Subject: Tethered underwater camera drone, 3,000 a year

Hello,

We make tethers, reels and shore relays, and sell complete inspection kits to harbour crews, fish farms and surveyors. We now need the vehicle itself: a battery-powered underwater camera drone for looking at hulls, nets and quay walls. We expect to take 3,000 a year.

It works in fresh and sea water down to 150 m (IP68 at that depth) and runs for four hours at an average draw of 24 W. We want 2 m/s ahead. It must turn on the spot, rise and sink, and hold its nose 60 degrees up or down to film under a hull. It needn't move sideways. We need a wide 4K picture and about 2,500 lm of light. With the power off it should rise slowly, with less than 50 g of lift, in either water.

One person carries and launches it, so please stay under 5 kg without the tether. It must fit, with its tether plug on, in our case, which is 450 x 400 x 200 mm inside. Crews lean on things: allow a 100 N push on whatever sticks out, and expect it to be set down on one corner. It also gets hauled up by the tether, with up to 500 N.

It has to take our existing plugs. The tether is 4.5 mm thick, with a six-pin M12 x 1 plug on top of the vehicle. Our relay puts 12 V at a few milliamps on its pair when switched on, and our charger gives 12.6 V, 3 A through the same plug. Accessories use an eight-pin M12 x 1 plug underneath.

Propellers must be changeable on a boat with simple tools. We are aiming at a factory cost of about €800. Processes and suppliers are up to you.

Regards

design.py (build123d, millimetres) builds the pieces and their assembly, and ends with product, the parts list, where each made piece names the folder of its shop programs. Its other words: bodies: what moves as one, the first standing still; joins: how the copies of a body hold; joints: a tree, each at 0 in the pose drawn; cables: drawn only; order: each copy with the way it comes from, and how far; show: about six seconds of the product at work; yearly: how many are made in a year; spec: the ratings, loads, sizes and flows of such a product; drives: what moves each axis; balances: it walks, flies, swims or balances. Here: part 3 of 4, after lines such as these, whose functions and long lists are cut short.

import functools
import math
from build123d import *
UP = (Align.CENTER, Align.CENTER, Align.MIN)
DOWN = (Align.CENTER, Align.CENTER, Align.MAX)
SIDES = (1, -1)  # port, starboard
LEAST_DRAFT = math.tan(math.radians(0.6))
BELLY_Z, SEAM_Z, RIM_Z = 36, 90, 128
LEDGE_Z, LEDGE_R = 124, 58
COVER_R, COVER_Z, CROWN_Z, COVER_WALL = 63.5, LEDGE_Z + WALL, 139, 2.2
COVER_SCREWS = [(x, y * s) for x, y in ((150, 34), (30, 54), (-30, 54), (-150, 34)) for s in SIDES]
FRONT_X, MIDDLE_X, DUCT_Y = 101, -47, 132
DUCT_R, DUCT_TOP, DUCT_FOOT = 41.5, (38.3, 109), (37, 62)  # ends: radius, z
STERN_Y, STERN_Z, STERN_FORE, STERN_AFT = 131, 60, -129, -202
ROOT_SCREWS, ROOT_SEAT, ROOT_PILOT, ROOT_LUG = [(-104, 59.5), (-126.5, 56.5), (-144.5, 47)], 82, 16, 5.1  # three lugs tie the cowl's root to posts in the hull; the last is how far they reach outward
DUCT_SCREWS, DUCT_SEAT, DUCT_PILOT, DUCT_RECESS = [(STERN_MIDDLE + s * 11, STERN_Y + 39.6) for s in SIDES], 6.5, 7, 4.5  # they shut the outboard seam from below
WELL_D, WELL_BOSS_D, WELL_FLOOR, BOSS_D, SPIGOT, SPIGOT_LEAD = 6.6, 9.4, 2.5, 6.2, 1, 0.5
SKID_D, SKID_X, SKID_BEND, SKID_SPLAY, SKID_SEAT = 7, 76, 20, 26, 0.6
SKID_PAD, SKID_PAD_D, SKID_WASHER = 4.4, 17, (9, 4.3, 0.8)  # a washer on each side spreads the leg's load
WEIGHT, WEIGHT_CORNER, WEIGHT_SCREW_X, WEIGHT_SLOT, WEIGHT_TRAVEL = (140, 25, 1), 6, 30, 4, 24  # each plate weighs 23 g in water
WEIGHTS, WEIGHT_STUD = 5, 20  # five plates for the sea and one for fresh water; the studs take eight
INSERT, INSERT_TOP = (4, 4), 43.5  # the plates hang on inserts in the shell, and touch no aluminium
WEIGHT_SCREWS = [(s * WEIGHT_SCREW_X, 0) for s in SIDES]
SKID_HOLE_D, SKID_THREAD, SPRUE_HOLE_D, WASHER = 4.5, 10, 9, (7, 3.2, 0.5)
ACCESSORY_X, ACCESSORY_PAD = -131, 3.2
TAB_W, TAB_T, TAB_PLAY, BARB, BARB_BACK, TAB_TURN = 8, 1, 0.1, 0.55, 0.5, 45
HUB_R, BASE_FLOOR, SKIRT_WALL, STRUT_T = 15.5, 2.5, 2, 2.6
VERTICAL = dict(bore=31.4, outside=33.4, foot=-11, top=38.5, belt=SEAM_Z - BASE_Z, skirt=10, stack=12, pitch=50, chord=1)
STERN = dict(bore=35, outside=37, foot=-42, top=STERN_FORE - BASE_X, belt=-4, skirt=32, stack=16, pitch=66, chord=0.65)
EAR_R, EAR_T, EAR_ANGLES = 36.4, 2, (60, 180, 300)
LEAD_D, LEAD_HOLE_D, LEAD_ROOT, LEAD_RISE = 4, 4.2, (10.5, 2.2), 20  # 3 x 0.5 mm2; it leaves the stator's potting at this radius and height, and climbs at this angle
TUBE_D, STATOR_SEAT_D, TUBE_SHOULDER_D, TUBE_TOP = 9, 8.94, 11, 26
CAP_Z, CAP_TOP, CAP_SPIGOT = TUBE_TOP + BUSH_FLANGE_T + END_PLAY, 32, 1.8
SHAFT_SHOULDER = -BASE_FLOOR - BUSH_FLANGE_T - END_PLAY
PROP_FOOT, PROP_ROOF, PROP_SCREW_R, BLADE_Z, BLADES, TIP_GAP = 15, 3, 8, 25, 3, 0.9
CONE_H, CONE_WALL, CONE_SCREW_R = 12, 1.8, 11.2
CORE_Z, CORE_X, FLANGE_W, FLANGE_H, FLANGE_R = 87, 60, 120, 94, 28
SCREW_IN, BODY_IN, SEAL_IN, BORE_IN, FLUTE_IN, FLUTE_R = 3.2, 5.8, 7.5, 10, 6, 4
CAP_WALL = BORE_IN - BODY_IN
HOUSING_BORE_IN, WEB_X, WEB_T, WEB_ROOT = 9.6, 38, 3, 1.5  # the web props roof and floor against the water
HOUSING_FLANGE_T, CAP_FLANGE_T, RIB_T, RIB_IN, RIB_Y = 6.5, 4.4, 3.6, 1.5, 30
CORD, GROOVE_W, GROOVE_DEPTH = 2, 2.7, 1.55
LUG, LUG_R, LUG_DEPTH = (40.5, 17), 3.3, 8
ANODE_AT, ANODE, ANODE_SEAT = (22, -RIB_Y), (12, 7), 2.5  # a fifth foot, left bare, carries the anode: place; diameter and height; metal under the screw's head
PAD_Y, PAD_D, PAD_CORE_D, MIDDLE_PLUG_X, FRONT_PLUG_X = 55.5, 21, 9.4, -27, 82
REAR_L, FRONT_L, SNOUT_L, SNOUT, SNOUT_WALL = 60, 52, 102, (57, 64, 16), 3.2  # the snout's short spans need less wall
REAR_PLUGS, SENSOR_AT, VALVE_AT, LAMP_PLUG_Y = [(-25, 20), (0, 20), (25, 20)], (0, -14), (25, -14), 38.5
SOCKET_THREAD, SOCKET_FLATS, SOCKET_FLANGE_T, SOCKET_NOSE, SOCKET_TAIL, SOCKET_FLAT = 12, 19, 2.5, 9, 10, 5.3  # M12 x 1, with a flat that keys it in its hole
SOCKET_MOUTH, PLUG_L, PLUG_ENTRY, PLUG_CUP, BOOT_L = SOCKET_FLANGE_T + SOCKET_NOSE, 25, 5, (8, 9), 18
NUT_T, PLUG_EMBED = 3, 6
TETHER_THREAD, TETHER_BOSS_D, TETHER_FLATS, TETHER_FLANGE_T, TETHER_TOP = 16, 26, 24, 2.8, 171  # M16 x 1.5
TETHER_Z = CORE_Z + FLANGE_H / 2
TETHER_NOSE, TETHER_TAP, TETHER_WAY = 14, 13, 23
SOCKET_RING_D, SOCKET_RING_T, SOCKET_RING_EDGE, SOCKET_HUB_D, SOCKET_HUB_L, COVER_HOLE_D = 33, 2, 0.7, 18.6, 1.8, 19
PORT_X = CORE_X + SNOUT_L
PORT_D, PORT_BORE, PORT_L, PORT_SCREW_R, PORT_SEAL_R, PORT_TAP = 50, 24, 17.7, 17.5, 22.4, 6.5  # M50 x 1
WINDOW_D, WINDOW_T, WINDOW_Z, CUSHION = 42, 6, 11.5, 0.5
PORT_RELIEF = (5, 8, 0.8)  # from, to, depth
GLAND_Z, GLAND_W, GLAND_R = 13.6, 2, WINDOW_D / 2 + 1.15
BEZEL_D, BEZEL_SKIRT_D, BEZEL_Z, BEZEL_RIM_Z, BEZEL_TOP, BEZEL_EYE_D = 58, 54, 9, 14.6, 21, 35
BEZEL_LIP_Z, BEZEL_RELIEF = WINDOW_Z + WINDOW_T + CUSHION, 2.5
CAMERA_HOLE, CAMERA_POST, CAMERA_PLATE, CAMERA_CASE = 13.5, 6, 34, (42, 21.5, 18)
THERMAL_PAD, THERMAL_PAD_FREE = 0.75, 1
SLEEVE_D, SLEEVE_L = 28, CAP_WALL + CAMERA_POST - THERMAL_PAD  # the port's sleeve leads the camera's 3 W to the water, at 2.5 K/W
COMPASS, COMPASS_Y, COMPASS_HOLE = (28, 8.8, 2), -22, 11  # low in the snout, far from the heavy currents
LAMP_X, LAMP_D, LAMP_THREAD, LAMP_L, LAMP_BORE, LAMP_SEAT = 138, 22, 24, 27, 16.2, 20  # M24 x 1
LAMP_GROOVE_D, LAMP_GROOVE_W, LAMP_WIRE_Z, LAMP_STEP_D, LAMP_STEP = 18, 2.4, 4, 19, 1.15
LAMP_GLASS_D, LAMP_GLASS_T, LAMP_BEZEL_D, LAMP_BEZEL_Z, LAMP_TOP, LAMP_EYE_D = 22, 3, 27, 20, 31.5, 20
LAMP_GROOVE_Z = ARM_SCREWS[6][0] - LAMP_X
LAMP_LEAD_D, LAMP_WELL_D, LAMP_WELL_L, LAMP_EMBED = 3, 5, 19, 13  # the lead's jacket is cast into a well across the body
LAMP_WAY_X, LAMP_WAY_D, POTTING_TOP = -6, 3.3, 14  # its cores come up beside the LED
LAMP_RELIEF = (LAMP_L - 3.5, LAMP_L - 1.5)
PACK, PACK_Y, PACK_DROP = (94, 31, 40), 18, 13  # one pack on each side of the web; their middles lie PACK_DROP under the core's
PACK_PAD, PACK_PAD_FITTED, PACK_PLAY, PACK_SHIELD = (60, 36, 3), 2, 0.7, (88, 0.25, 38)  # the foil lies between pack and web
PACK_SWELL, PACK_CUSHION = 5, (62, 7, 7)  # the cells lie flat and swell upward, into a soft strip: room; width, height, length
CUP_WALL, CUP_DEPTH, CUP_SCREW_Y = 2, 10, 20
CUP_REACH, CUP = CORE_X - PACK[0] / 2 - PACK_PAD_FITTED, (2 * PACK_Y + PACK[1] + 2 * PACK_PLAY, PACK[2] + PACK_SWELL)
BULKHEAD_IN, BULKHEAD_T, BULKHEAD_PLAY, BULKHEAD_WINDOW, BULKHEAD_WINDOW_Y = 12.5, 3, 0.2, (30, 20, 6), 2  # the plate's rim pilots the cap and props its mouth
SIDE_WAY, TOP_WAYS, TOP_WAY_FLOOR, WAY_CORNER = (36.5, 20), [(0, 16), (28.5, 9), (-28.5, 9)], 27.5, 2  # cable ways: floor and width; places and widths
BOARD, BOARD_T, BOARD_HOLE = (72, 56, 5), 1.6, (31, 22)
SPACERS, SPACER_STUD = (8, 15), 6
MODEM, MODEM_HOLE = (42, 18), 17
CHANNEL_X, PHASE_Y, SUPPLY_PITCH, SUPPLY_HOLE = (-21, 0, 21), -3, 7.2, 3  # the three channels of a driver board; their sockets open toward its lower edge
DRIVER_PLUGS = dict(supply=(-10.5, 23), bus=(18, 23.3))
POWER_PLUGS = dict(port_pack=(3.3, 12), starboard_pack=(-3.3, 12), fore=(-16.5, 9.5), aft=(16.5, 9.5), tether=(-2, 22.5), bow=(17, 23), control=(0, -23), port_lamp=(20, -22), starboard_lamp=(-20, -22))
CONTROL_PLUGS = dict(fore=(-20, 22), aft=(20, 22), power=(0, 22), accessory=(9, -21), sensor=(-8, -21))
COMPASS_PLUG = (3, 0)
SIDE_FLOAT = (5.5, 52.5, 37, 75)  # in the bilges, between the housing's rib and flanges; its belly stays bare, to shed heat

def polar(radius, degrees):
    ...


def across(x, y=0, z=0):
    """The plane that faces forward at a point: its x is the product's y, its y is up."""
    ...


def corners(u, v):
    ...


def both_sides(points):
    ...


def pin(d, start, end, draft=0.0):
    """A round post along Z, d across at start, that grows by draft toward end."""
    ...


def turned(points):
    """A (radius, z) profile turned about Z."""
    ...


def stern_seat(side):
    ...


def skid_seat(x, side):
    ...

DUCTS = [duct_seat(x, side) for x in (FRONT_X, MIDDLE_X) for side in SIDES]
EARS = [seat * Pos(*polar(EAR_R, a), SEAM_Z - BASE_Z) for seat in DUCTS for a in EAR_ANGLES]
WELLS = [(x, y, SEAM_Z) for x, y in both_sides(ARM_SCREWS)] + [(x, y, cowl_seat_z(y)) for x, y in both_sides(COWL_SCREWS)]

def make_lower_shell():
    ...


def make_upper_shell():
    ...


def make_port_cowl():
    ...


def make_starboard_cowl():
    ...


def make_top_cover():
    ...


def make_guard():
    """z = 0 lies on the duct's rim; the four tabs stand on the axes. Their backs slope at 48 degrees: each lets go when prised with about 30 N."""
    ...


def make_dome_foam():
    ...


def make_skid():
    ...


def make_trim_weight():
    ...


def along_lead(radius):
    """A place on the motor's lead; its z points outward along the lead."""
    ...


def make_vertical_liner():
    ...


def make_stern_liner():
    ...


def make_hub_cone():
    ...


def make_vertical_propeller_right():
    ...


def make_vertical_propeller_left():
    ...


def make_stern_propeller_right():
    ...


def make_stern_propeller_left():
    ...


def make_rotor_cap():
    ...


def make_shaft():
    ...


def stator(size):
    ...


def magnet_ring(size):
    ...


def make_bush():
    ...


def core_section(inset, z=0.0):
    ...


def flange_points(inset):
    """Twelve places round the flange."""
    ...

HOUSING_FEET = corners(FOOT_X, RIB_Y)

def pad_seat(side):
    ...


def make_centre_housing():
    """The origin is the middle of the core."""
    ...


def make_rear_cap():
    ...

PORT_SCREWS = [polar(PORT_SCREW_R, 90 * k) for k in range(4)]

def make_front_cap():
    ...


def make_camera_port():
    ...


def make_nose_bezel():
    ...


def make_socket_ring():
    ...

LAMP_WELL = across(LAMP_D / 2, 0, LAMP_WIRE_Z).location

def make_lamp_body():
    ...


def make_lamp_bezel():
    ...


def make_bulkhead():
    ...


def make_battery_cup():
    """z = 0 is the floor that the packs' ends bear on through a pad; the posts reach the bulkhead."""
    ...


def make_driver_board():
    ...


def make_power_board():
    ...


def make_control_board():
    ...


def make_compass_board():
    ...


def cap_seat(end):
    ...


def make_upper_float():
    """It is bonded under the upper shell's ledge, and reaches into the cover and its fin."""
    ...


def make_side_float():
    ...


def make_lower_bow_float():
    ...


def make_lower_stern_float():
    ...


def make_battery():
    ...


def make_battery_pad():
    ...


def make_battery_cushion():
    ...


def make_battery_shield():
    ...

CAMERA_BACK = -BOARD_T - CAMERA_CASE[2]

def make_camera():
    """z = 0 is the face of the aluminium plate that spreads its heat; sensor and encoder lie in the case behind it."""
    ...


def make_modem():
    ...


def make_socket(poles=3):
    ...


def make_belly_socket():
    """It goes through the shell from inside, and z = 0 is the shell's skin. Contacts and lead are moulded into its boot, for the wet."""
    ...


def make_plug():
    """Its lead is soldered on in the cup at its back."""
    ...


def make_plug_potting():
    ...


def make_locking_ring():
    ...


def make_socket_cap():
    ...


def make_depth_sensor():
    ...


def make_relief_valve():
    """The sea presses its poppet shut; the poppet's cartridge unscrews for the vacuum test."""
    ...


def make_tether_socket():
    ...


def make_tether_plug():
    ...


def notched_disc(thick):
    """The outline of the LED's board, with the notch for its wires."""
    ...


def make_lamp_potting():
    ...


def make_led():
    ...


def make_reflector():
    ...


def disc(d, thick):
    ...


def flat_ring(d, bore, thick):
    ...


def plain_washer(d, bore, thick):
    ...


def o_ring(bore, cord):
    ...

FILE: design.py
def make_flange_seal():
    path = core_section(SEAL_IN).outer_wire()
    with BuildPart() as ring:
        with BuildSketch(Plane(path @ 0, z_dir=path % 0)):
            Circle(CORD / 2)
        sweep(path=path)
    return ring.part


def hexagon(flats, high, bore):
    with BuildPart() as nut:
        with BuildSketch():
            RegularPolygon(flats / 2, 6, major_radius=False)
            if bore:
                Circle(bore / 2, mode=Mode.SUBTRACT)
        extrude(amount=high)
    return nut.part


def make_insert():
    with BuildPart() as insert:
        Cylinder(INSERT[0] / 2, INSERT[1], align=DOWN)
        Hole(1.5)
    return insert.part


def make_anode():
    """z = 0 lies on the housing's foot; the screw's head is sunk in the other end."""
    with BuildPart() as anode:
        add(pin(ANODE[0], 0, -ANODE[1]))
        add([pin(3.4, 1, -ANODE[1]), pin(WELL_D, -ANODE_SEAT, -ANODE[1] - 1)], mode=Mode.SUBTRACT)
    return anode.part


def make_stud():
    with BuildPart() as stud:
        Cylinder(1.5, WEIGHT_STUD, align=DOWN)
        chamfer(stud.edges().filter_by(GeomType.CIRCLE), 0.3)
    return stud.part


def make_lock_nut():
    with BuildPart() as nut:
        add(hexagon(5.5, 2.4, 3))
        add(pin(5.2, 2.4, 4) - pin(3, 2, 5))
    return nut.part


def spacer(length):
    """M3, 5.5 across flats, with a stud below and a thread above."""
    with BuildPart() as post:
        Cylinder(0.59 * 5.5, length, align=UP)
        chamfer(post.edges().filter_by(GeomType.CIRCLE), 0.44)
        with BuildSketch():
            RegularPolygon(5.5 / 2, 6, major_radius=False, rotation=30)
        extrude(amount=length, mode=Mode.INTERSECT)
        with Locations((0, 0, length)):
            Cylinder(1.5, 6, align=DOWN, mode=Mode.SUBTRACT)
        Cylinder(1.175, 0.75, align=DOWN)
        with Locations((0, 0, -0.75)):
            Cylinder(1.5, SPACER_STUD - 0.75, align=DOWN)
        chamfer(post.edges().group_by(Axis.Z)[0], 0.3)
    return post.part


def screw(d, length, head, high, kind):
    """A "cap" or "button" screw with a hexagon socket, or a cross-recessed "tapping" screw."""
    crown = {"cap": [(head / 2, 0.9 * high), (0.45 * head, high)], "button": [(head / 2, 0.15 * high), (0.4 * head, 0.65 * high), (0.24 * head, high)], "tapping": [(head / 2, 0.58 * high), (0.33 * head, high)]}[kind]
    tip = [(0.1 * d, -length), (d / 2, 0.8 * d - length)] if kind == "tapping" else [(0.38 * d, -length), (d / 2, 0.12 * d - length)]
    with BuildPart() as part:
        add(turned([(0, -length), *tip, (d / 2, 0), (head / 2, 0), *crown, (0, high)]))
        with BuildSketch(Plane.XY.offset(high)):
            if kind == "tapping":
                Rectangle(0.55 * head, 0.13 * head)
                Rectangle(0.13 * head, 0.55 * head)
            else:
                RegularPolygon((0.42 if kind == "cap" else 0.32) * d, 6, major_radius=False)
        extrude(amount=-0.55 * high, mode=Mode.SUBTRACT)
    return part.part


# ---------------------------------------------------------------- places

FLIP = Rot(180, 0, 0)
THRUSTERS = DUCTS + [stern_seat(side) for side in SIDES]
AXES = ["front port", "front starboard", "middle port", "middle starboard", "stern port", "stern starboard"]
PROPELLERS = ["Vertical propeller right-1", "Vertical propeller left-1", "Vertical propeller left-2", "Vertical propeller right-2", "Stern propeller right-1", "Stern propeller left-1"]
GUARDS = [Location((x, s * DUCT_Y, DUCT_TOP[1]), (0, 0, -TAB_TURN)) for x in (FRONT_X, MIDDLE_X) for s in SIDES]
CONES = [seat * Pos(0, 0, -size["skirt"]) * FLIP for seat, size in zip(THRUSTERS, [VERTICAL] * 4 + [STERN] * 2)]
FRONT, REAR = cap_seat(1), cap_seat(-1)
PORT = across(PORT_X, 0, SEAM_Z).location
CAMERA = PORT * Pos(0, 0, -CAP_WALL - CAMERA_POST)
LAMPS = [Plane((LAMP_X, side * DUCT_Y, SEAM_Z), x_dir=(0, -side, 0), z_dir=(1, 0, 0)).location for side in SIDES]
BOARD_Z = (BULKHEAD_T + SPACERS[0], BULKHEAD_T + SPACERS[0] + BOARD_T + SPACERS[1])
MODEM_POSTS = [CAMERA * Pos(s * MODEM_HOLE, 0, CAMERA_BACK) * FLIP for s in SIDES]
MODEM_SEAT, COMPASS_SEAT = CAMERA * Pos(0, 0, CAMERA_BACK - SPACERS[0]) * FLIP, CAMERA * Pos(0, COMPASS_Y) * FLIP
FRONT_PLUG_Y = FLANGE_W / 2 - BODY_IN - (FRONT_PLUG_X - CORE_X) * LEAST_DRAFT
SOCKETS = ([Plane((FRONT_PLUG_X, s * FRONT_PLUG_Y, CORE_Z), x_dir=(0, 0, 1), z_dir=(LEAST_DRAFT, s, 0)).location for s in SIDES]
           + [Pos(0, 0, CORE_Z) * pad_seat(s) for s in SIDES]
           + [REAR * Pos(*at, REAR_L) * Rot(0, 0, 90) for at in REAR_PLUGS[::2]] + [FRONT * Pos(s * LAMP_PLUG_Y, 0, FRONT_L) * Rot(0, 0, 90) for s in SIDES])  # six thrusters, two lamps
ACCESSORY, SENSOR, VALVE = [REAR * Pos(*place, REAR_L) * Rot(0, 0, 90) for place in (REAR_PLUGS[1], SENSOR_AT, VALVE_AT)]
BELLY = Pos(ACCESSORY_X, 0, BELLY_Z) * FLIP
PLUGGED = SOCKETS + [ACCESSORY]
SEALED = PLUGGED + [SENSOR, VALVE]
PAD_WALL = PAD_Y - FLANGE_W / 2 + HOUSING_BORE_IN + (CORE_X + MIDDLE_PLUG_X + 8) * LEAST_DRAFT
NUTS = [place * Pos(0, 0, -(PAD_WALL if place in SOCKETS[2:4] else CAP_WALL) - NUT_T) for place in SEALED] + [BELLY]
STACK_Z = BELLY_Z - WEIGHTS * WEIGHT[2]
FACE_SEAL = Pos(0, 0, 0.575)

if __name__ == "__main__":
    tapper, big_tapper = {length: screw(2.2, length, 4.2, 1.8, "tapping") for length in (6.5, 8, 9.5, 13)}, screw(2.9, 9.5, 5.5, 2.4, "tapping")
    cap_screw, skid_screw = screw(3, 10, 5.5, 3, "cap"), screw(4, 12, 7.6, 2.2, "button")
    button = {length: screw(3, length, 5.7, 1.65, "button") for length in (6, 8)}
    weight, stud, dome_foam = make_trim_weight(), make_stud(), make_dome_foam()
    side_float, guard, skid, cone, bush, rotor_cap, shaft = make_side_float(), make_guard(), make_skid(), make_hub_cone(), make_bush(), make_rotor_cap(), make_shaft()
    vertical_liner, vertical_stator, vertical_ring = make_vertical_liner(), stator(VERTICAL), magnet_ring(VERTICAL)
    stern_liner, stern_stator, stern_ring = make_stern_liner(), stator(STERN), magnet_ring(STERN)
    right, left = make_vertical_propeller_right(), make_vertical_propeller_left()
    washer, skid_washer, lock_nut, panel_nut = plain_washer(*WASHER), plain_washer(*SKID_WASHER), make_lock_nut(), hexagon(15, NUT_T, SOCKET_THREAD)
    socket, plug, plug_potting, locking_ring, insert = make_socket(), make_plug(), make_plug_potting(), make_locking_ring(), make_insert()
    socket_seal, flange_seal, lamp_seal, thermal_pad = o_ring(13, 1.5), make_flange_seal(), o_ring(LAMP_STEP_D, 1.5), notched_disc(THERMAL_PAD_FREE)
    lamp_body, lamp_bezel, lamp_potting, led, reflector, lamp_glass = make_lamp_body(), make_lamp_bezel(), make_lamp_potting(), make_led(), make_reflector(), disc(LAMP_GLASS_D, LAMP_GLASS_T)
    bulkhead, cup, driver_board, short_spacer, long_spacer = make_bulkhead(), make_battery_cup(), make_driver_board(), spacer(SPACERS[0]), spacer(SPACERS[1])
    battery, battery_pad, battery_cushion, battery_shield, lamp_ring = make_battery(), make_battery_pad(), make_battery_cushion(), make_battery_shield(), o_ring(LAMP_GROOVE_D, 1.5)
    assembly = Compound(children=[
        make_lower_shell(),  # Lower shell-1
        make_upper_shell(),  # Upper shell-1
        make_top_cover(),  # Top cover-1
        make_port_cowl(),  # Port cowl-1
        make_starboard_cowl(),  # Starboard cowl-1
        *[place * guard for place in GUARDS],  # Guard
        *[place * dome_foam for place in GUARDS],  # Dome foam
        *[skid_seat(0, s) * Pos(0, 0, -SKID_WASHER[2]) * skid for s in SIDES],  # Skid
        *[skid_seat(e * SKID_X, s) * Pos(0, 0, z) * skid_washer for s in SIDES for z in (-SKID_WASHER[2], SKID_PAD) for e in SIDES],  # Skid washer
        *[skid_seat(e * SKID_X, s) * Pos(0, 0, SKID_PAD + SKID_WASHER[2]) * skid_screw for s in SIDES for e in SIDES],  # Skid screw
        *[Pos(0, 0, BELLY_Z - k * WEIGHT[2]) * weight for k in range(1, WEIGHTS + 1)],  # Trim weight
        *[Pos(x, y, INSERT_TOP) * insert for x, y in WEIGHT_SCREWS],  # Weight insert
        *[Pos(x, y, INSERT_TOP) * stud for x, y in WEIGHT_SCREWS],  # Weight stud
        *[Pos(x, y, STACK_Z) * FLIP * washer for x, y in WEIGHT_SCREWS],  # Weight washer
        *[Pos(x, y, STACK_Z - WASHER[2]) * FLIP * lock_nut for x, y in WEIGHT_SCREWS],  # Weight nut
        *[Pos(x, y, BELLY_Z + 1.5) * FLIP * button[8] for x, y in HOUSING_FEET],  # Core screw
        Pos(*ANODE_AT, CORE_Z - FLANGE_H / 2) * make_anode(),  # Anode-1
        Pos(*ANODE_AT, CORE_Z - FLANGE_H / 2 - ANODE_SEAT) * FLIP * button[8],  # Anode screw-1
        *[Pos(x, y, z - SPIGOT - WELL_FLOOR) * FLIP * big_tapper for x, y, z in WELLS],  # Shell screw
        *[Pos(x, y, ROOT_SEAT + SPIGOT + WELL_FLOOR) * big_tapper for x, y in both_sides(ROOT_SCREWS)],  # Root screw
        *[Pos(x, y, STERN_Z - DUCT_SEAT) * FLIP * tapper[13] for x, y in both_sides(DUCT_SCREWS)],  # Duct screw
        *[Pos(x, y, LEDGE_Z) * FLIP * tapper[8] for x, y in COVER_SCREWS],  # Cover screw
        *[seat * vertical_liner for seat in DUCTS],  # Vertical liner
        *[ear * Pos(0, 0, EAR_T) * tapper[9.5] for ear in EARS],  # Liner screw
        *[seat * stern_liner for seat in THRUSTERS[4:]],  # Stern liner
        *[seat * vertical_stator for seat in DUCTS],  # Vertical stator
        *[seat * stern_stator for seat in THRUSTERS[4:]],  # Stern stator
        *[seat * vertical_ring for seat in DUCTS],  # Vertical magnet ring
        *[seat * stern_ring for seat in THRUSTERS[4:]],  # Stern magnet ring
        *[seat * end * bush for seat in THRUSTERS for end in (Pos(0, 0, TUBE_TOP), Pos(0, 0, -BASE_FLOOR) * FLIP)],  # Bush
        *[seat * rotor_cap for seat in THRUSTERS],  # Rotor cap
        *[seat * shaft for seat in THRUSTERS],  # Shaft
        *[seat * Pos(0, 0, SHAFT_SHOULDER) * FLIP * washer for seat in THRUSTERS],  # Thrust washer
        *[seat * Pos(0, 0, SHAFT_SHOULDER - WASHER[2]) * FLIP * lock_nut for seat in THRUSTERS],  # Shaft nut
        *[place * cone for place in CONES],  # Hub cone
        *[place * Pos(0, s * CONE_SCREW_R, CONE_WALL) * tapper[8] for place in CONES for s in SIDES],  # Cone screw
        *[THRUSTERS[k] * right for k in (0, 3)],  # Vertical propeller right
        *[THRUSTERS[k] * left for k in (1, 2)],  # Vertical propeller left
        THRUSTERS[4] * make_stern_propeller_right(),  # Stern propeller right-1
        THRUSTERS[5] * make_stern_propeller_left(),  # Stern propeller left-1
        *[seat * Pos(s * PROP_SCREW_R, 0, CAP_TOP + PROP_ROOF) * button[8] for seat in THRUSTERS for s in SIDES],  # Propeller screw
        *[place * lamp_body for place in LAMPS],  # Lamp body
        *[place * lamp_potting for place in LAMPS],  # Lamp potting
        *[place * Pos(0, 0, LAMP_GROOVE_Z) * lamp_ring for place in LAMPS],  # Lamp ring
        *[place * Pos(0, 0, LAMP_SEAT + (THERMAL_PAD - THERMAL_PAD_FREE) / 2) * thermal_pad for place in LAMPS],  # Thermal pad
        *[place * Pos(0, 0, LAMP_SEAT + THERMAL_PAD) * led for place in LAMPS],  # LED
        *[place * Pos(0, 0, LAMP_SEAT + THERMAL_PAD + 1.6) * reflector for place in LAMPS],  # Reflector
        *[place * Pos(0, 0, LAMP_L - LAMP_STEP / 2) * lamp_seal for place in LAMPS],  # Lamp seal
        *[place * Pos(0, 0, LAMP_L) * lamp_glass for place in LAMPS],  # Lamp glass
        *[place * lamp_bezel for place in LAMPS],  # Lamp bezel
        Pos(0, 0, CORE_Z) * make_centre_housing(),  # Centre housing-1
        FRONT * make_front_cap(),  # Front cap-1
        REAR * make_rear_cap(),  # Rear cap-1
        *[end * Pos(0, 0, GROOVE_DEPTH / 2) * flange_seal for end in (FRONT, REAR)],  # Flange seal
        *[end * Pos(x, y, CAP_FLANGE_T) * cap_screw for end in (FRONT, REAR) for x, y in flange_points(SCREW_IN)],  # Flange screw
        PORT * make_camera_port(),  # Camera port-1
        PORT * Pos(0, 0, -GROOVE_DEPTH / 2) * o_ring(43, CORD),  # Port seal-1
        *[PORT * Pos(x, y, -CAP_WALL) * FLIP * cap_screw for x, y in PORT_SCREWS],  # Port screw
        PORT * Pos(0, 0, GLAND_Z + GLAND_W / 2) * o_ring(41.5, 1.5),  # Window seal-1
        PORT * Pos(0, 0, WINDOW_Z) * disc(WINDOW_D, WINDOW_T),  # Window-1
        PORT * Pos(0, 0, BEZEL_LIP_Z - CUSHION / 2) * flat_ring(WINDOW_D, BEZEL_EYE_D + 1, 1.2 * CUSHION),  # Window cushion-1
        PORT * make_nose_bezel(),  # Nose bezel-1
        CAMERA * Pos(0, 0, THERMAL_PAD / 2) * flat_ring(SLEEVE_D, PORT_BORE, THERMAL_PAD_FREE),  # Camera pad-1
        CAMERA * make_camera(),  # Camera-1
        *[CAMERA * Pos(x, y, -BOARD_T) * FLIP * tapper[6.5] for x, y in corners(CAMERA_HOLE, CAMERA_HOLE)],  # Camera screw
        COMPASS_SEAT * make_compass_board(),  # Compass board-1
        *[COMPASS_SEAT * Pos(s * COMPASS_HOLE, 0, BOARD_T) * tapper[6.5] for s in SIDES],  # Compass screw
        *[place * socket for place in SOCKETS],  # Socket
        ACCESSORY * make_socket(8),  # Accessory socket-1
        BELLY * make_belly_socket(),  # Belly socket-1
        BELLY * make_socket_cap(),  # Socket cap-1
        SENSOR * make_depth_sensor(),  # Depth sensor-1
        VALVE * make_relief_valve(),  # Relief valve-1
        *[place * FACE_SEAL * socket_seal for place in SEALED],  # Socket seal
        *[place * panel_nut for place in NUTS],  # Panel nut
        *[place * plug for place in SOCKETS],  # Plug
        ACCESSORY * plug,  # Accessory plug-1
        *[place * plug_potting for place in PLUGGED],  # Plug potting
        *[place * locking_ring for place in SOCKETS],  # Locking ring
        ACCESSORY * locking_ring,  # Accessory ring-1
        Pos(0, 0, TETHER_Z) * make_tether_socket(),  # Tether socket-1
        Pos(0, 0, TETHER_Z) * FACE_SEAL * o_ring(17, 1.5),  # Tether seal-1
        Pos(0, 0, CROWN_Z) * make_socket_ring(),  # Socket ring-1
        Pos(0, 0, TETHER_Z) * make_tether_plug(),  # Tether plug-1
        *[Pos(0, s * PACK_Y, CORE_Z - PACK_DROP) * battery for s in SIDES],  # Battery
        *[Pos(0, s * (PACK_Y - (PACK[1] + PACK_SHIELD[1]) / 2), CORE_Z - PACK_DROP) * battery_shield for s in SIDES],  # Battery shield
        *[end * Pos(0, -PACK_DROP, -CUP_REACH) * battery_pad for end in (FRONT, REAR)],  # Battery pad
        *[end * Pos(0, PACK[2] / 2 + PACK_SWELL - PACK_DROP, -CUP_REACH - PACK_PAD[2]) * battery_cushion for end in (FRONT, REAR)],  # Battery cushion
        *[end * Pos(0, -PACK_DROP, -CUP_REACH) * cup for end in (FRONT, REAR)],  # Battery cup
        *[end * Pos(s * CUP_SCREW_Y, -PACK_DROP, BULKHEAD_T) * big_tapper for end in (FRONT, REAR) for s in SIDES],  # Cup screw
        *[end * bulkhead for end in (FRONT, REAR)],  # Bulkhead
        *[end * Pos(x, y, BULKHEAD_T) * cap_screw for end in (FRONT, REAR) for x, y in corners(*LUG)],  # Bulkhead screw
        *[end * Pos(x, y, BULKHEAD_T) * short_spacer for end in (FRONT, REAR) for x, y in corners(*BOARD_HOLE)],  # Short spacer
        *[place * short_spacer for place in MODEM_POSTS],  # Short spacer
        *[end * Pos(x, y, BOARD_Z[0] + BOARD_T) * long_spacer for end in (FRONT, REAR) for x, y in corners(*BOARD_HOLE)],  # Long spacer
        *[end * Pos(x, y, BOARD_Z[1] + BOARD_T) * button[6] for end in (FRONT, REAR) for x, y in corners(*BOARD_HOLE)],  # Board screw
        *[place * Pos(0, 0, SPACERS[0] + BOARD_T) * button[6] for place in MODEM_POSTS],  # Board screw
        *[end * Pos(0, 0, BOARD_Z[0]) * driver_board for end in (FRONT, REAR)],  # Driver board
        FRONT * Pos(0, 0, BOARD_Z[1]) * make_power_board(),  # Power board-1
        REAR * Pos(0, 0, BOARD_Z[1]) * make_control_board(),  # Control board-1
        MODEM_SEAT * make_modem(),  # Modem-1
        make_upper_float(),  # Upper float-1
        make_lower_bow_float(),  # Lower bow float-1
        make_lower_stern_float(),  # Lower stern float-1
        *[Rot(0, 0, turn) * Pos(x, 0) * side_float for turn in (0, 180) for x in (0, -sum(SIDE_FLOAT[:2]))],  # Side float
    ])


# ---------------------------------------------------------------- order of assembly

def copies(name, first, last=None):
    return [f"{name}-{k}" for k in range(first, (last or first) + 1)]


def at(place, x=0.0, y=0.0, z=0.0):
    return [round(v, 2) for v in (place * Pos(x, y, z)).position]


def way(place, sign=1):
    return [round(sign * v, 4) for v in place.z_axis.direction]


def put(names, direction=None, travel=30):
    names = [names] if isinstance(names, str) else names
    return {"put": names, "from": list(direction), "travel": travel} if direction else {"put": names}


ABOVE, BELOW, AHEAD, ASTERN = (0, 0, 1), (0, 0, -1), (1, 0, 0), (-1, 0, 0)


def motor(k, part):
    return f"Vertical {part}-{k}" if k <= 4 else f"Stern {part}-{k - 4}"


def thruster_steps(k):
    top, foot = way(THRUSTERS[k - 1]), way(THRUSTERS[k - 1], -1)
    return [{"group": f"rotor {k}", "steps": [put(f"Rotor cap-{k}"), put(f"Shaft-{k}", top, 50), put(motor(k, "magnet ring"), foot, 50)]},
            {"group": f"thruster {k}", "steps": [
                put(motor(k, "liner")), put(motor(k, "stator"), top, 50), put(f"Bush-{2 * k - 1}", top, 40), put(f"Bush-{2 * k}", foot, 40), put(f"@rotor {k}", top, 70),
                put(f"Thrust washer-{k}", foot, 40), put(f"Shaft nut-{k}", foot, 40), put(f"Hub cone-{k}", foot), put(copies("Cone screw", 2 * k - 1, 2 * k), foot),
                put(PROPELLERS[k - 1], top, 50), put(copies("Propeller screw", 2 * k - 1, 2 * k), top)]}]


def lamp_steps(k):
    return {"group": f"lamp {k}", "steps": [put(f"Lamp body-{k}"), {**put(f"Lamp potting-{k}"), "in_place": "poured"}, *[put(f"{name}-{k}", AHEAD) for name in ("Thermal pad", "LED", "Reflector", "Lamp seal", "Lamp glass", "Lamp bezel")],
                                              put(f"Lamp ring-{k}", ASTERN)]}


def plug_parts(k):
    return [f"Plug-{k}", f"Locking ring-{k}"] if k <= len(SOCKETS) else ["Accessory plug-1", "Accessory ring-1"]


def plug_steps(k):
    """A lead is threaded through its liner first; then the plug is soldered on and potted."""
    return {"group": f"plug {k}", "steps": [put(plug_parts(k)), {**put(f"Plug potting-{k}"), "in_place": "poured"}]}


def plug_in(k):
    """Down into the open shell, and onto its socket; a vertical liner is turned aside for it, before its screws go in."""
    return {**put(f"@plug {k}"), "path": [[round((PLUG_ENTRY + 0.2) * v, 3) for v in way(PLUGGED[k - 1])], [0, 0, 60]]}


def socket_steps(name, k):
    """The seal, the socket, and from inside its nut."""
    place = SEALED[k - 1]
    return [put(f"Socket seal-{k}", way(place), 10), put(name, way(place), 20), put(f"Panel nut-{k}", way(place, -1), 14)]


def stack_steps(k, direction, boards):
    four = (4 * k - 3, 4 * k)
    return [put(f"@bulkhead {k}", direction, 50), put(copies("Bulkhead screw", *four), direction), put(copies("Short spacer", *four), direction), put(boards[0], direction),
            put(copies("Long spacer", *four), direction), put(boards[1], direction), put(copies("Board screw", *four), direction)]


def bulkhead_steps(k, inward, outward):
    return [put(f"Bulkhead-{k}"), put(f"Battery cup-{k}", inward), put(copies("Cup screw", 2 * k - 1, 2 * k), outward), put(f"Battery pad-{k}", inward), put(f"Battery cushion-{k}", inward)]


def skid_steps(k, side):
    outside, inside = way(skid_seat(0, side), -1), way(skid_seat(0, side))
    return [put(copies("Skid washer", 4 * k - 3, 4 * k - 2), outside), put(f"Skid-{k}", outside), put(copies("Skid washer", 4 * k - 1, 4 * k), inside, 70), put(copies("Skid screw", 2 * k - 1, 2 * k), inside, 70)]


LOWER_FOAM = ["Lower bow float-1", "Lower stern float-1", *copies("Side float", 1, 4)]
# Each lead inside the core is soldered to its socket on the bench and ends in a keyed plug. The leads of a cap are plugged in while it stands 60 off, and fold into it.
ORDER = [
    *[step for k in range(1, 7) for step in thruster_steps(k)], lamp_steps(1), lamp_steps(2), *[plug_steps(k) for k in range(1, 10)],
    *[{"group": f"pack {k}", "steps": [put(f"Battery-{k}"), put(f"Battery shield-{k}", (0, -s, 0), 10)]} for k, s in enumerate(SIDES, 1)],
    *[{"group": f"guard {k}", "steps": [put(f"Guard-{k}"), {**put(f"Dome foam-{k}"), "in_place": "poured"}]} for k in range(1, 5)],
    {"group": "bulkhead 1", "steps": bulkhead_steps(1, ASTERN, AHEAD)},
    {"group": "bulkhead 2", "steps": bulkhead_steps(2, AHEAD, ASTERN)},
    {"group": "camera", "steps": [put("Camera-1"), put(copies("Short spacer", 9, 10), ASTERN), put("Modem-1", ASTERN), put(copies("Board screw", 9, 10), ASTERN), put("Camera pad-1", AHEAD)]},
    {"group": "bow", "steps": [
        put("Front cap-1"), put("Port seal-1", AHEAD), put("Camera port-1", AHEAD), put(copies("Port screw", 1, 4), ASTERN, 120), put("Window seal-1", AHEAD), put("Window-1", AHEAD), put("Window cushion-1", AHEAD), put("Nose bezel-1", AHEAD),
        put("Compass board-1", ASTERN, 110), put(copies("Compass screw", 1, 2), ASTERN, 110), put("@camera", ASTERN, 130), put(copies("Camera screw", 1, 4), ASTERN, 110),
        *socket_steps("Socket-7", 7), *socket_steps("Socket-8", 8), *socket_steps("Socket-1", 1), *socket_steps("Socket-2", 2), put("Flange seal-1", ASTERN)]},
    {"group": "stern", "steps": [
        put("Rear cap-1"), *socket_steps("Socket-5", 5), *socket_steps("Socket-6", 6), *socket_steps("Accessory socket-1", 9), *socket_steps("Depth sensor-1", 10), *socket_steps("Relief valve-1", 11),
        put("Flange seal-2", AHEAD)]},

    {"group": "core", "steps": [
        put("Centre housing-1"), *socket_steps("Socket-3", 3), *socket_steps("Socket-4", 4), put("Tether seal-1", ABOVE), put("Tether socket-1", ABOVE),
        *stack_steps(2, ASTERN, ["Driver board-2", "Control board-1"]), put("@pack 1", AHEAD, 120), put("@pack 2", AHEAD, 120), *stack_steps(1, AHEAD, ["Driver board-1", "Power board-1"]),
        put("@stern", ASTERN, 60), put(copies("Flange screw", 13, 24), ASTERN, 70), put("@bow", AHEAD, 60), put(copies("Flange screw", 1, 12), AHEAD, 70),
        put("@plug 7", AHEAD), put("@plug 8", AHEAD)]},  # the lamps' rings are tightened on the bench, and the lamps go in on their leads
    {"group": "top", "steps": [put("Upper shell-1"), put("Top cover-1", ABOVE), put("Upper float-1", BELOW, 90), put(copies("Cover screw", 1, 8), BELOW, 50)]},
    put("Lower shell-1"), put(copies("Weight insert", 1, 2), ABOVE, 60), put(copies("Weight stud", 1, 2), BELOW),
    *skid_steps(1, 1), *skid_steps(2, -1), put("Belly socket-1", ABOVE, 70), put("Panel nut-12", BELOW), put("Socket cap-1", BELOW), put(LOWER_FOAM, ABOVE, 60),
    put("@core", ABOVE, 90), put(copies("Core screw", 1, 4), BELOW), put("Anode-1", BELOW), put("Anode screw-1", BELOW),
    *[put(f"@thruster {k}", ABOVE, 90) for k in range(1, 7)], put("@lamp 1", ABOVE), put("@lamp 2", ABOVE), *[plug_in(k) for k in (1, 2, 3, 4, 5, 6, 9)], put(copies("Liner screw", 1, 12), ABOVE),
    put(["Port cowl-1", "Starboard cowl-1"], ABOVE, 60), put(copies("Root screw", 1, 6), ABOVE), put(copies("Shell screw", 19, 24), BELOW, 60), put(copies("Duct screw", 1, 4), BELOW, 60),
    put("@top", ABOVE, 80), put(copies("Shell screw", 1, 18), BELOW, 60), *[put(f"@guard {k}", ABOVE) for k in range(1, 5)],
    put("Socket ring-1", ABOVE), put("Tether plug-1", ABOVE), *[put(name, BELOW) for name in copies("Trim weight", 1, WEIGHTS)], put(copies("Weight washer", 1, 2), BELOW), put(copies("Weight nut", 1, 2), BELOW)]


# ---------------------------------------------------------------- cables

def cable(d, finish, *stops):
    """Each stop is a place, or a place and the way that the cable runs there."""
    points = [Vector(stop[0] if isinstance(stop[0], (list, tuple)) else stop) for stop in stops]
    through = []
    for k, (stop, point) in enumerate(zip(stops, points)):
        heading = Vector(stop[1]) if isinstance(stop[0], (list, tuple)) else (points[k + 1] - point).normalized() + (point - points[k - 1]).normalized()
        through.append(["hull", [round(v, 2) for v in point], [round(v, 3) for v in heading.normalized()]])
    return {"d": d, "finish": finish, "through": through}


def leaves(place, z, x=0.0, y=0.0, sign=1):
    return at(place, x, y, z), way(place, sign)


def from_plug(k):
    return [leaves(PLUGGED[k], z) for z in (PLUG_L - PLUG_EMBED, PLUG_L)]


def to_stator(k):
    """Through the liner's wall, down the trough and through its eye."""
    return [leaves(THRUSTERS[k] * along_lead(radius), 0, sign=-1) for radius in ((VERTICAL if k < 4 else STERN)["outside"] + 1, LEAD_ROOT[0])]


def outer_leads(k, s):
    return [cable(LEAD_D, RUBBER, *from_plug(k), *to_stator(k)),
            cable(LEAD_D, RUBBER, *from_plug(2 + k), *to_stator(2 + k)),
            cable(LEAD_D, RUBBER, *from_plug(4 + k), ((-156, s * 26.5, 99.5), (-0.4, s * 0.2, -1)), ((-149.5, s * 30.5, 80.5), (1, s * 0.3, -0.8)), ((-135.5, s * 49.5, 73.5), (0, s, -0.2)),
                  ((-141.5, s * 71.5, 67), (-0.4, s, -0.3)), (-146.5, s * 82.5, 63), *to_stator(4 + k)),
            cable(LAMP_LEAD_D, RUBBER, *from_plug(6 + k), ((145.5, s * 44.5, 83), (0.2, s, -0.7)), ((138.5, s * 54.5, 77), (-1, s * 0.4, 0)), (120, s * 59, 78), ((104, s * 59.5, 78), (-1, s * 0.4, 0.2)),
                  ((93, s * 70.5, 84.5), (-0.4, s, 0.6)), ((91.5, s * 84, 91.5), (0.1, s, 0.5)), ((FRONT_X, s * 95.5, 95), (1, s * 0.3, -0.1)),
                  *[(FRONT_X + polar(36.3, a)[0], s * (DUCT_Y + polar(36.3, a)[1]), z) for a, z in ((284, 94), (298, 96), (310, 96.5), (322, 95))],
                  (137, s * 112.5, 91.5), *[leaves(LAMPS[k] * LAMP_WELL, -depth, sign=-1) for depth in (0, LAMP_EMBED)])]


def inside(end, *stops):
    """Stops in the coordinates of a cap: across, up and outward; each is a place, or a place and a way."""
    return [(at(end, *stop[0]), tuple(Vector(at(end, *stop[1])) - end.position)) if isinstance(stop[0], tuple) else at(end, *stop) for stop in stops]


def loop(end, x, y, radius, angles, heights):
    """A turn of spare lead inside a cap."""
    sense = math.copysign(1, angles[1] - angles[0])
    return inside(end, *[((x + polar(radius, a)[0], y + polar(radius, a)[1], z), (*polar(sense, a + 90), 0)) for a, z in zip(angles, heights)])


def terminal(end, level, spot, high=0.0, sign=1):
    """Where a cable leaves a board (sign = 1) or arrives at it."""
    return leaves(end, BOARD_Z[level] + BOARD_T + high, *spot, sign)


def pole_of(plug, pole, sign=1):
    x, y = POWER_PLUGS[plug]
    return terminal(FRONT, 1, (x, y + pole * XT30_PITCH / 2), XT30_H, sign)


def cup_of(plug, pole, heading):
    """A contact of a driver's plug, from the board's socket to the cup in which its lead is soldered at an angle."""
    x, y = POWER_PLUGS[plug]
    mouth, cup = [terminal(FRONT, 1, (x, y + pole * XT60_PITCH / 2), high) for high in (XT60_MOUTH, XT60_H)]
    return mouth, (cup[0], heading)


def supply_of(end, pole, heading):
    x, y = DRIVER_PLUGS["supply"]
    return terminal(end, 0, (x + pole * SUPPLY_PITCH / 2, y), SUPPLY_D / 4)[0], heading


def side_plug(end, x, y, heading):
    """The back of a plug that lies on a driver board."""
    return inside(end, ((x, y, BOARD_Z[0] + BOARD_T + SIDE_PLUG_H), (0, heading, 0)))[0]


def motor_plug(end, s):
    """The wires run straight through their plug into the socket's mouth."""
    return [side_plug(end, CHANNEL_X[1 + s], PHASE_Y - reach, 1) for reach in (MR30_L, MR30_MOUTH)]


def bus_plug(end):
    x, y = DRIVER_PLUGS["bus"]
    return side_plug(end, x, y + GH_H, 1)


def lane(x, y, up, heading):
    """A place on a cable way along the core; up is measured from the core's middle."""
    return (x, y, CORE_Z + up), heading


def supply_lane(pole, *places):
    return [lane(x, SIDE_LANE + pole * (SUPPLY_D + 0.2) / 2, TOP_WAY_FLOOR + 3, ASTERN) for x in places]


def tail(place, heading=None):
    """A socket's pins; loose wires may be bent where they are soldered on."""
    return at(place, 0, 0, -SOCKET_TAIL - 2.5), heading or way(place, -1)


RUBBER, WIRES, POWER, RETURN, SIGNAL = "black rubber", "blue plastic", "red plastic", "black plastic", "white plastic"
TOP_LANE, SIDE_LANE, GH_H, MR30_L, MR30_MOUTH, SIDE_PLUG_H = 32.5, TOP_WAYS[1][0], 5, 21, 13, 2.6
XT30_H, XT30_PITCH, XT60_MOUTH, XT60_H, XT60_PITCH, SUPPLY_D = 10, 5, 8, 24, 7.2, 3.6  # the drivers' leads are 2.5 mm2, in silicone
POLES, LED_TOP = ((POWER, -1), (RETURN, 1)), LAMP_SEAT + THERMAL_PAD + 1.6
# Supply rails
#   10.8 V, 30 A at most: two packs in parallel, each on its own plug -> power board, 40 A fuse, main switch -> both driver boards, both lamp drivers, and by a 1 A fuse the accessory socket.
#   The packs come in on XT30. Each driver board leaves by an XT60 of the other gender (30 A steady) and 2.5 mm2 leads; the rear one draws 25 A at most.
#   The control board shares those 30 A out through the drivers' current limits, each read at 0.2 V/A from a 1 mOhm shunt with Kelvin lines. Motors are cooled by the water, and may run only briefly in air.
#   5 V, 2 A: converter on the power board -> camera, modem, control board, and by a 0.5 A fuse the accessory socket.  3.3 V, 0.2 A: control board -> processor, sensors, compass.
#   The relay ashore feeds 12 V, 2.5 mA down the tether's pair, which closes the main switch; switching it off or unscrewing the plug cuts all drives. On loss of the link the control board stops the motors.
#   12.6 V, 3 A: the charger screws onto the tether's socket -> 5 A fuse, ideal diode -> 40 A fuse -> packs. No pin of the open socket is live, so water on it switches nothing.
# Motors, sensorless and without brakes: front driver board -> front pair, middle port (5 A each); rear driver board -> stern pair (12 A each), middle starboard.
#   Each goes by a three-pole plug and three wires to its own sealed socket in the core's wall, and on through its arm by a three-core lead. Each board takes its commands from the control board by one cable.
# Lamps: 1.4 A each from the power board, by sockets on the front cap's shoulders; the third core is the thermistor, which throttles its lamp at 65 C.
# Depth sensor and accessory socket: to the control board; the socket's pins 3 and 7 are bridged at its tail, so that two contacts share the return.
# The bow's harness goes from the power board to the camera (serial), and branches to the modem (the tether's pair, Ethernet) and the compass (I2C).
CABLES = [
    cable(4.5, "yellow plastic", ((0, 0, TETHER_TOP), ABOVE), (-1, 12, 195), (-3, 58, 226), ((-9, 120, 250), (-0.05, 1, 0.15))),
    *outer_leads(0, 1), *outer_leads(1, -1),
    cable(LEAD_D, RUBBER, *from_plug(8), ((-159, 0, 92), BELOW), ((-145, 0, 76), (1, 0, -0.1)), leaves(BELLY, -ACCESSORY_PAD - SOCKET_FLANGE_T - BOOT_L)),
    *[cable(d, colour, leaves(place, POTTING_TOP, LAMP_WAY_X + x, y), leaves(place, LED_TOP - 0.2, LAMP_WAY_X + x, y), (at(place, LAMP_WAY_X + x, reach, LED_TOP + d / 2), tuple(Vector(at(place, 0, reach, -1)) - place.position)))
      for place in LAMPS for d, colour, x, y, reach in ((1.2, POWER, 0.1, -0.7, -3), (1.2, RETURN, 0.1, 0.7, 3), (0.8, SIGNAL, -1, 0, 2.4))],
    # Main supply
    *[cable(2.4, colour, ((14 + 2 * pole, s * 12, CORE_Z - PACK_DROP + PACK[2] / 2), ABOVE), lane(36, s * 5, TOP_LANE - 1 - 1.3 * pole, (1, -s * 0.25, 0.1)), lane(52, s * 1.4, TOP_LANE - 1.3 * pole, AHEAD), lane(98, s * 1.4, TOP_LANE - 1.3 * pole, AHEAD),
            lane(108 - 1.5 * pole, s * 2, 22, BELOW), pole_of(pack, pole, -1)) for s, pack in zip(SIDES, ("port_pack", "starboard_pack")) for colour, pole in POLES],
    cable(SUPPLY_D, POWER, *cup_of("fore", -1, (1, 0, 1)), lane(116.5, -15.5, 18, (-0.2, 0.1, 1)), lane(101.5, -14.5, 30.3, ASTERN), lane(90, -14.5, 30, ASTERN), supply_of(FRONT, -1, (-1, 0, -0.4))),
    cable(SUPPLY_D, RETURN, *cup_of("fore", 1, (0, 0.5, 1)), lane(96, -10, 30.3, ASTERN), lane(90, -10, 30, ASTERN), supply_of(FRONT, 1, (-1, 0.1, -0.4))),
    cable(SUPPLY_D, POWER, *cup_of("aft", -1, (1, -0.1, 1)), lane(116.5, 15.5, 17, (-0.2, 0, 1)), lane(106, 19.5, 28.5, (-1, 0.6, 0.3)), *supply_lane(-1, 91, -62), lane(-74, 20.5, 29, (-0.6, -1, -0.6)), supply_of(REAR, -1, (0.6, -0.7, -1))),
    cable(SUPPLY_D, RETURN, *cup_of("aft", 1, (-0.3, 1, 1)), lane(104, 25, 24, (-1, 0.9, 0.8)), *supply_lane(1, 90, -68), lane(-82, 18.5, 27, (0, -1, -0.3)), supply_of(REAR, 1, (1, -0.3, -0.2))),
    cable(3.5, POWER, ((0, -3, TETHER_Z - 13), BELOW), lane(9, -12, 22, (1, -0.5, 0)), lane(40, -9, TOP_LANE, (1, 0.15, 0)), lane(58, -5.6, TOP_LANE, AHEAD), lane(96, -5.6, TOP_LANE, AHEAD), lane(103, -5.6, 27, BELOW),
          terminal(FRONT, 1, POWER_PLUGS["tether"], XT30_H, -1)),
    # From end to end: the control board's supply, and the front drivers' commands
    cable(3, SIGNAL, terminal(FRONT, 1, POWER_PLUGS["control"], GH_H), *inside(FRONT, ((-7, -15, 40), (-1, 0.8, 0)), (-24, -1, 36.5), ((-SIDE_LANE, 22, 39), (0, 1, 0))), lane(90, -SIDE_LANE, 31.5, ASTERN), lane(-26, -SIDE_LANE, 31.5, ASTERN),
          lane(-60, -4, 31.5, (-1, 0.1, 0)), *inside(REAR, ((3, 32.5, 33), (0, 0, 1)), ((1.5, 27.5, 40), (0, -1, 0))), terminal(REAR, 1, CONTROL_PLUGS["power"], GH_H, -1)),
    cable(2, SIGNAL, bus_plug(FRONT), *inside(FRONT, (22, 31.5, 13.5)), lane(63, SIDE_LANE, 34.5, ASTERN), lane(-90, SIDE_LANE, 34, ASTERN), *inside(REAR, ((-24, 28, 39.5), (0.7, -1, 0))), terminal(REAR, 1, CONTROL_PLUGS["fore"], GH_H, -1)),
    cable(2, SIGNAL, bus_plug(REAR), *inside(REAR, ((22, 32, 21), (0.3, 0, 1)), ((24, 33, 33), (0, 0, 1)), ((22, 27.5, 39.5), (-0.4, -1, 0))), terminal(REAR, 1, CONTROL_PLUGS["aft"], GH_H, -1)),
    # Motors
    *[cable(3, WIRES, tail(SOCKETS[k], (0.3, -s * 0.3, -1)), *inside(FRONT, (s * 40, -9, 24), (s * 40, -8, 36), (s * 37, -16, 44.5), ((s * 21, -29, 44.5), (-s, -0.3, 0)), ((s * 5, -33, 35), (0, 0, -1)), (s * 10, -30.5, 21)), *motor_plug(FRONT, s))
      for k, s in enumerate(SIDES)],
    *[cable(3, WIRES, tail(socket, (e, -e * 0.5, -0.3)), *inside(end, ((40, -6.5, -14), (0, 0, 1)), ((40, -6.5, 0), (0, 0, 1)), ((33, -11.5, 7.2), (-1, -0.8, 0)), (17, -25, 7.4), (8.5, -32.5, 10.5), (2, -31, 14.5)), *motor_plug(end, 0))
      for socket, end, e in zip(SOCKETS[2:], (FRONT, REAR), SIDES)],
    *[cable(3, WIRES, tail(SOCKETS[4 + k], (0.6, -s * 0.4, -1)), *loop(REAR, s * 25, -2, 11, [90 - s * a for a in range(90, 451, 90)], (43, 42, 40, 38, 37)),
            *inside(REAR, (s * 33, -20, 38), ((s * 27, -32, 30), (-s * 0.3, -0.2, -1)), (s * 23, -31.5, 19)), *motor_plug(REAR, s)) for k, s in enumerate((-1, 1))],
    # Lamps and bow
    *[cable(2, POWER, terminal(FRONT, 1, POWER_PLUGS[name], GH_H), *inside(FRONT, (s * 16, -20, 46), (s * 5, -15, 49), (s * 5, -4, 48), (s * 19, -2, 45), (s * 30, -10, 41), (s * 35.5, -7, 35.5)), (tail(SOCKETS[6 + k])[0], (1, 0, 0.7)))
      for k, (name, s) in enumerate(zip(("port_lamp", "starboard_lamp"), SIDES))],
    cable(3, SIGNAL, terminal(FRONT, 1, POWER_PLUGS["bow"], GH_H), *inside(FRONT, (14, 23, 46), (5, 21, 54), (-5, 12, 54), (-11, -1, 54.5), (-19.5, -10, 58), (-15, -19, 66), (-1, -22, 68)), leaves(CAMERA * Rot(90, 0, 0), CAMERA_CASE[1] / 2, 8, -14, -1)),
    cable(2, SIGNAL, leaves(CAMERA, CAMERA_BACK, -6, 9.5, -1), *inside(FRONT, (-6, 17, 65), (-6, 16, 58.5)), (at(MODEM_SEAT, -6, -7, 5), BELOW)),
    cable(2, SIGNAL, leaves(CAMERA * Rot(90, 0, 0), CAMERA_CASE[1] / 2, -8, -14), (at(CAMERA, -3, -18, -15)), leaves(COMPASS_SEAT, BOARD_T + GH_H, *COMPASS_PLUG, -1)),
    # Depth sensor and accessory socket
    cable(2, SIGNAL, leaves(SENSOR, -SOCKET_TAIL, sign=-1), *loop(REAR, 0, -7, 8, range(0, 541, 90), (44, 43, 42, 41, 40, 39, 38.5)), terminal(REAR, 1, CONTROL_PLUGS["sensor"], GH_H, -1)),
    cable(2, SIGNAL, tail(ACCESSORY, (1, 0, -1)), *loop(REAR, 0, 8, 8, range(180, 541, 90), (45.5, 45.5, 44, 41, 36)), *inside(REAR, (-2, -6, 34.5), (9, -12, 37), ((9.5, -17, 40), (0, -1, 0))), terminal(REAR, 1, CONTROL_PLUGS["accessory"], GH_H, -1))]


# ---------------------------------------------------------------- product

def made(name, material, finish, **more):
    return {name: {"folder": name.lower().replace(" ", "_"), "material": material, "finish": finish, **more}}


def thread(male, d, pitch, start, end, x=0, y=0):
    return {"male": male, "d": d, "pitch": pitch, "from": [x, y, start], "to": [x, y, end]}


def bought(name, text, finish, material, grams, *threads):
    return {name: {"bought": text, "finish": finish, "material": material, "grams": grams, **({"threads": list(threads)} if threads else {})}}


def standard(text, *names):
    """Screws, nuts and washers are of A4 stainless steel, seals of NBR."""
    look = {"finish": "black rubber", "material": "rubber NBR"} if "ORING" in text else {"finish": "stainless steel", "material": "stainless steel 316"}
    return {name: {"bought": text, **look} for name in names}


BLACK, ANODISED, FOAM, NYLON = "black plastic", "black anodised", "#e6e0c8 foam", "PA6-GF30"
DEPTH_PRESSURE, HAND, OWN_WEIGHT = 1.51, 100, 43  # MPa at 150 m; N; N, borne for long when it lies on a duct
SOCKET_THREADS = thread(True, SOCKET_THREAD, 1, 0, -SOCKET_TAIL), thread(True, SOCKET_THREAD, 1, SOCKET_FLANGE_T, SOCKET_MOUTH)
VERTICAL_MOTOR, STERN_MOTOR = (f"frameless flooded brushless outrunner motor {size}, 9N12P, epoxy potted, 12 V {watts} W" for size, watts in (("2212 500 KV", 55), ("2216 550 KV", 130)))
PLUG, ACCESSORY_PLUG = (f"cable plug M12, {poles}, with solder cups, potting cup and locking ring, IP68 20 bar" for poles in ("3 pins 12 A", "8 pins 2 A"))
RING_THREAD = thread(False, SOCKET_THREAD, 1, SOCKET_MOUTH - PLUG_ENTRY, SOCKET_MOUTH)
ROTORS = [[f"Rotor cap-{k}", f"Shaft-{k}", motor(k, "magnet ring"), f"Thrust washer-{k}", f"Shaft nut-{k}", PROPELLERS[k - 1], *copies("Propeller screw", 2 * k - 1, 2 * k)] for k in range(1, 7)]


def spin(degrees):
    return {axis: turn * (1 if "right" in name else -1) for axis, name, turn in zip(AXES, PROPELLERS, degrees)}


product = {
    "name": "Tethered underwater camera drone",
    "yearly": 3000,
    "pieces": {
        **made("Lower shell", "PC-ABS", BLACK), **made("Upper shell", "PC-ABS", BLACK), **made("Top cover", "ASA", "#f58228 plastic"),
        **made("Port cowl", "PC-ABS", BLACK), **made("Starboard cowl", "PC-ABS", BLACK), **made("Guard", "PC", BLACK), **made("Hub cone", "PC", BLACK),
        **made("Skid", "aluminium 6063-T6", ANODISED), **made("Trim weight", "stainless steel 316", "stainless steel"),
        **made("Vertical liner", "PC-ABS", BLACK), **made("Stern liner", "PC-ABS", BLACK),
        **made("Vertical propeller right", NYLON, BLACK), **made("Vertical propeller left", NYLON, BLACK), **made("Stern propeller right", NYLON, BLACK), **made("Stern propeller left", NYLON, BLACK),
        **made("Rotor cap", "aluminium 6061-T6", ANODISED), **made("Shaft", "stainless steel 316", "stainless steel"),
        **made("Lamp body", "aluminium 6061-T6", ANODISED, threads=[thread(True, LAMP_THREAD, 1, LAMP_BEZEL_Z, LAMP_L - 3)]),
        **made("Lamp bezel", "aluminium 6061-T6", ANODISED, threads=[thread(False, LAMP_THREAD, 1, LAMP_BEZEL_Z, LAMP_RELIEF[0])]),
        **made("Centre housing", "aluminium A380", "black paint"), **made("Front cap", "PPS-GF40", "#eeeadb plastic"), **made("Rear cap", "PPS-GF40", "#eeeadb plastic"),
        **made("Camera port", "aluminium 6061-T6", ANODISED, threads=[thread(True, PORT_D, 1, PORT_RELIEF[1], PORT_L)]),
        **made("Nose bezel", "aluminium 6061-T6", ANODISED, threads=[thread(False, PORT_D, 1, BEZEL_Z, BEZEL_LIP_Z - BEZEL_RELIEF)]),
        **made("Socket ring", "aluminium 6061-T6", ANODISED), **made("Bulkhead", "aluminium 5052-H32", "aluminium"), **made("Battery cup", "ABS V0", BLACK),
        **made("Driver board", "FR4", "green"), **made("Power board", "FR4", "green"), **made("Control board", "FR4", "green"), **made("Compass board", "FR4", "green"),
        **made("Upper float", "foam", FOAM), **made("Lower bow float", "foam", FOAM), **made("Lower stern float", "foam", FOAM), **made("Side float", "foam", FOAM),  # rigid polyurethane foam
        **bought("Vertical stator", VERTICAL_MOTOR, "copper", "copper and electrical steel in epoxy", 26), **bought("Vertical magnet ring", VERTICAL_MOTOR, "dark grey paint", "coated steel and magnets", 18),
        **bought("Stern stator", STERN_MOTOR, "copper", "copper and electrical steel in epoxy", 34), **bought("Stern magnet ring", STERN_MOTOR, "dark grey paint", "coated steel and magnets", 23),
        **bought("Bush", "flanged plain bush 4 x 5.5 x 6, flange 9.5, plastic, for use under water", "dark grey plastic", "filled PPS with solid lubricant", 0.18),
        **bought("LED", "power LED 1500 lm 7000 K, 9 V 1.4 A, on a 16 mm aluminium board with 100k thermistor", "white plastic", "aluminium", 1.2),
        **bought("Reflector", "LED reflector 16 mm, 110 degrees", "chrome", "PC", 0.3),
        **bought("Lamp glass", "toughened glass disc 22 x 3", "clear", "glass", 2.8), **bought("Window", "toughened glass disc 42 x 6", "clear", "glass", 21),
        **bought("Camera", "4K camera module in an aluminium case, with 160 degree lens and H.265 encoder, 5 V 3 W", BLACK, "FR4, glass and aluminium", 48,
                 *[thread(False, 3, 0.5, CAMERA_BACK, CAMERA_BACK + SPACER_STUD + 1, s * MODEM_HOLE) for s in SIDES]),
        **bought("Camera pad", "soft thermal pad, ring 24 x 28 x 1, 6 W/mK", "grey rubber", "silicone", 0.5),
        **bought("Modem", "two-wire Ethernet modem module, 5 V 1.5 W", "green plastic", "FR4", 8),
        **bought("Battery", "lithium-polymer battery pack 3S, 10.8 V 4.5 Ah 20 A, 94 x 31 x 40, with protection board, balancer and thermistor", "blue plastic", "lithium-polymer cells", 245),
        **bought("Depth sensor", "sealed depth and temperature sensor 30 bar, M12, 3.3 V, IP68", "stainless steel", "stainless steel 316", 14, SOCKET_THREADS[0]),
        **bought("Socket", "sealed panel socket M12, 3 pins 12 A, IP68 20 bar", BLACK, "PA6-GF30", 5, *SOCKET_THREADS),
        **bought("Accessory socket", "sealed panel socket M12, 8 pins 2 A, IP68 20 bar", BLACK, "PA6-GF30", 5, *SOCKET_THREADS),
        **bought("Belly socket", "rear-mounted socket M12, 8 pins 2 A, overmoulded on a 0.15 m lead, IP68 20 bar on both sides", BLACK, "PA6-GF30 and TPU", 7, thread(True, SOCKET_THREAD, 1, 0, SOCKET_MOUTH)),
        **bought("Socket cap", "sealing cap M12", BLACK, "PA6", 1.2, thread(False, SOCKET_THREAD, 1, 4, SOCKET_MOUTH)),
        **bought("Relief valve", "pressure relief valve M12 with vacuum test port, opens at 0.7 bar inside, IP68 30 bar", ANODISED, "aluminium 6061-T6", 7, SOCKET_THREADS[0]),
        **bought("Plug", PLUG, BLACK, "PA6-GF30", 2), **bought("Locking ring", PLUG, "#6f86e0 plastic", "PA6", 0.9, RING_THREAD),
        **bought("Accessory plug", ACCESSORY_PLUG, BLACK, "PA6-GF30", 2), **bought("Accessory ring", ACCESSORY_PLUG, "#6f86e0 plastic", "PA6", 0.9, RING_THREAD),
        **bought("Plug potting", "polyurethane potting resin", "#4f9a5a plastic", "polyurethane", 0.4),
        **bought("Panel nut", "panel nut M12 x 1, 15 across flats", BLACK, "PA6-GF30", 0.4, thread(False, SOCKET_THREAD, 1, 0, NUT_T)),
        **bought("Tether socket", "sealed tether and charging socket M16, 6 pins 5 A, nose M12, 500 N, IP68 20 bar", "blackened steel", "stainless steel 316", 22, thread(True, TETHER_THREAD, 1.5, 0, -9), thread(True, SOCKET_THREAD, 1, TETHER_FLANGE_T, TETHER_NOSE)),
        **bought("Tether plug", "tether plug M12, 6 pins, 500 N, IP68 20 bar", BLACK, "TPU and stainless steel", 10, thread(False, SOCKET_THREAD, 1, CROWN_Z + SOCKET_RING_T + 0.5 - TETHER_Z, TETHER_NOSE)),
        **{name: entry for word, length, grams in (("Short", SPACERS[0], 0.57), ("Long", SPACERS[1], 1.05)) for name, entry in bought(
            f"{word} spacer", f"male-female hexagon standoff M3 x {length} + 6, 5.5 across flats, aluminium", "aluminium", "aluminium 6061-T6", grams, thread(True, 3, 0.5, -0.75, -SPACER_STUD), thread(False, 3, 0.5, length, length - 6)).items()},
        **bought("Window cushion", "flat seal 36 x 42 x 0.6, NBR", "black rubber", "rubber NBR", 0.3), **bought("Thermal pad", "soft thermal pad 16 x 1, 6 W/mK", "grey rubber", "silicone", 0.6),
        **bought("Lamp potting", "epoxy potting resin", BLACK, "epoxy", 0.4), **bought("Battery pad", "self-adhesive foam pad 60 x 36 x 3, CR", "dark grey foam", "foam", 1),
        **bought("Dome foam", "two-part polyurethane casting resin, rises to a rigid, watertight 240 kg/m3", "#e6e0c8 plastic", "polyurethane", 1.1),
        **bought("Battery cushion", "self-adhesive foam strip 62 x 7 x 7, soft PU", "dark grey foam", "foam", 0.3),
        **bought("Battery shield", "self-adhesive insulating foil 88 x 38 x 0.25, PC", BLACK, "PC", 1),
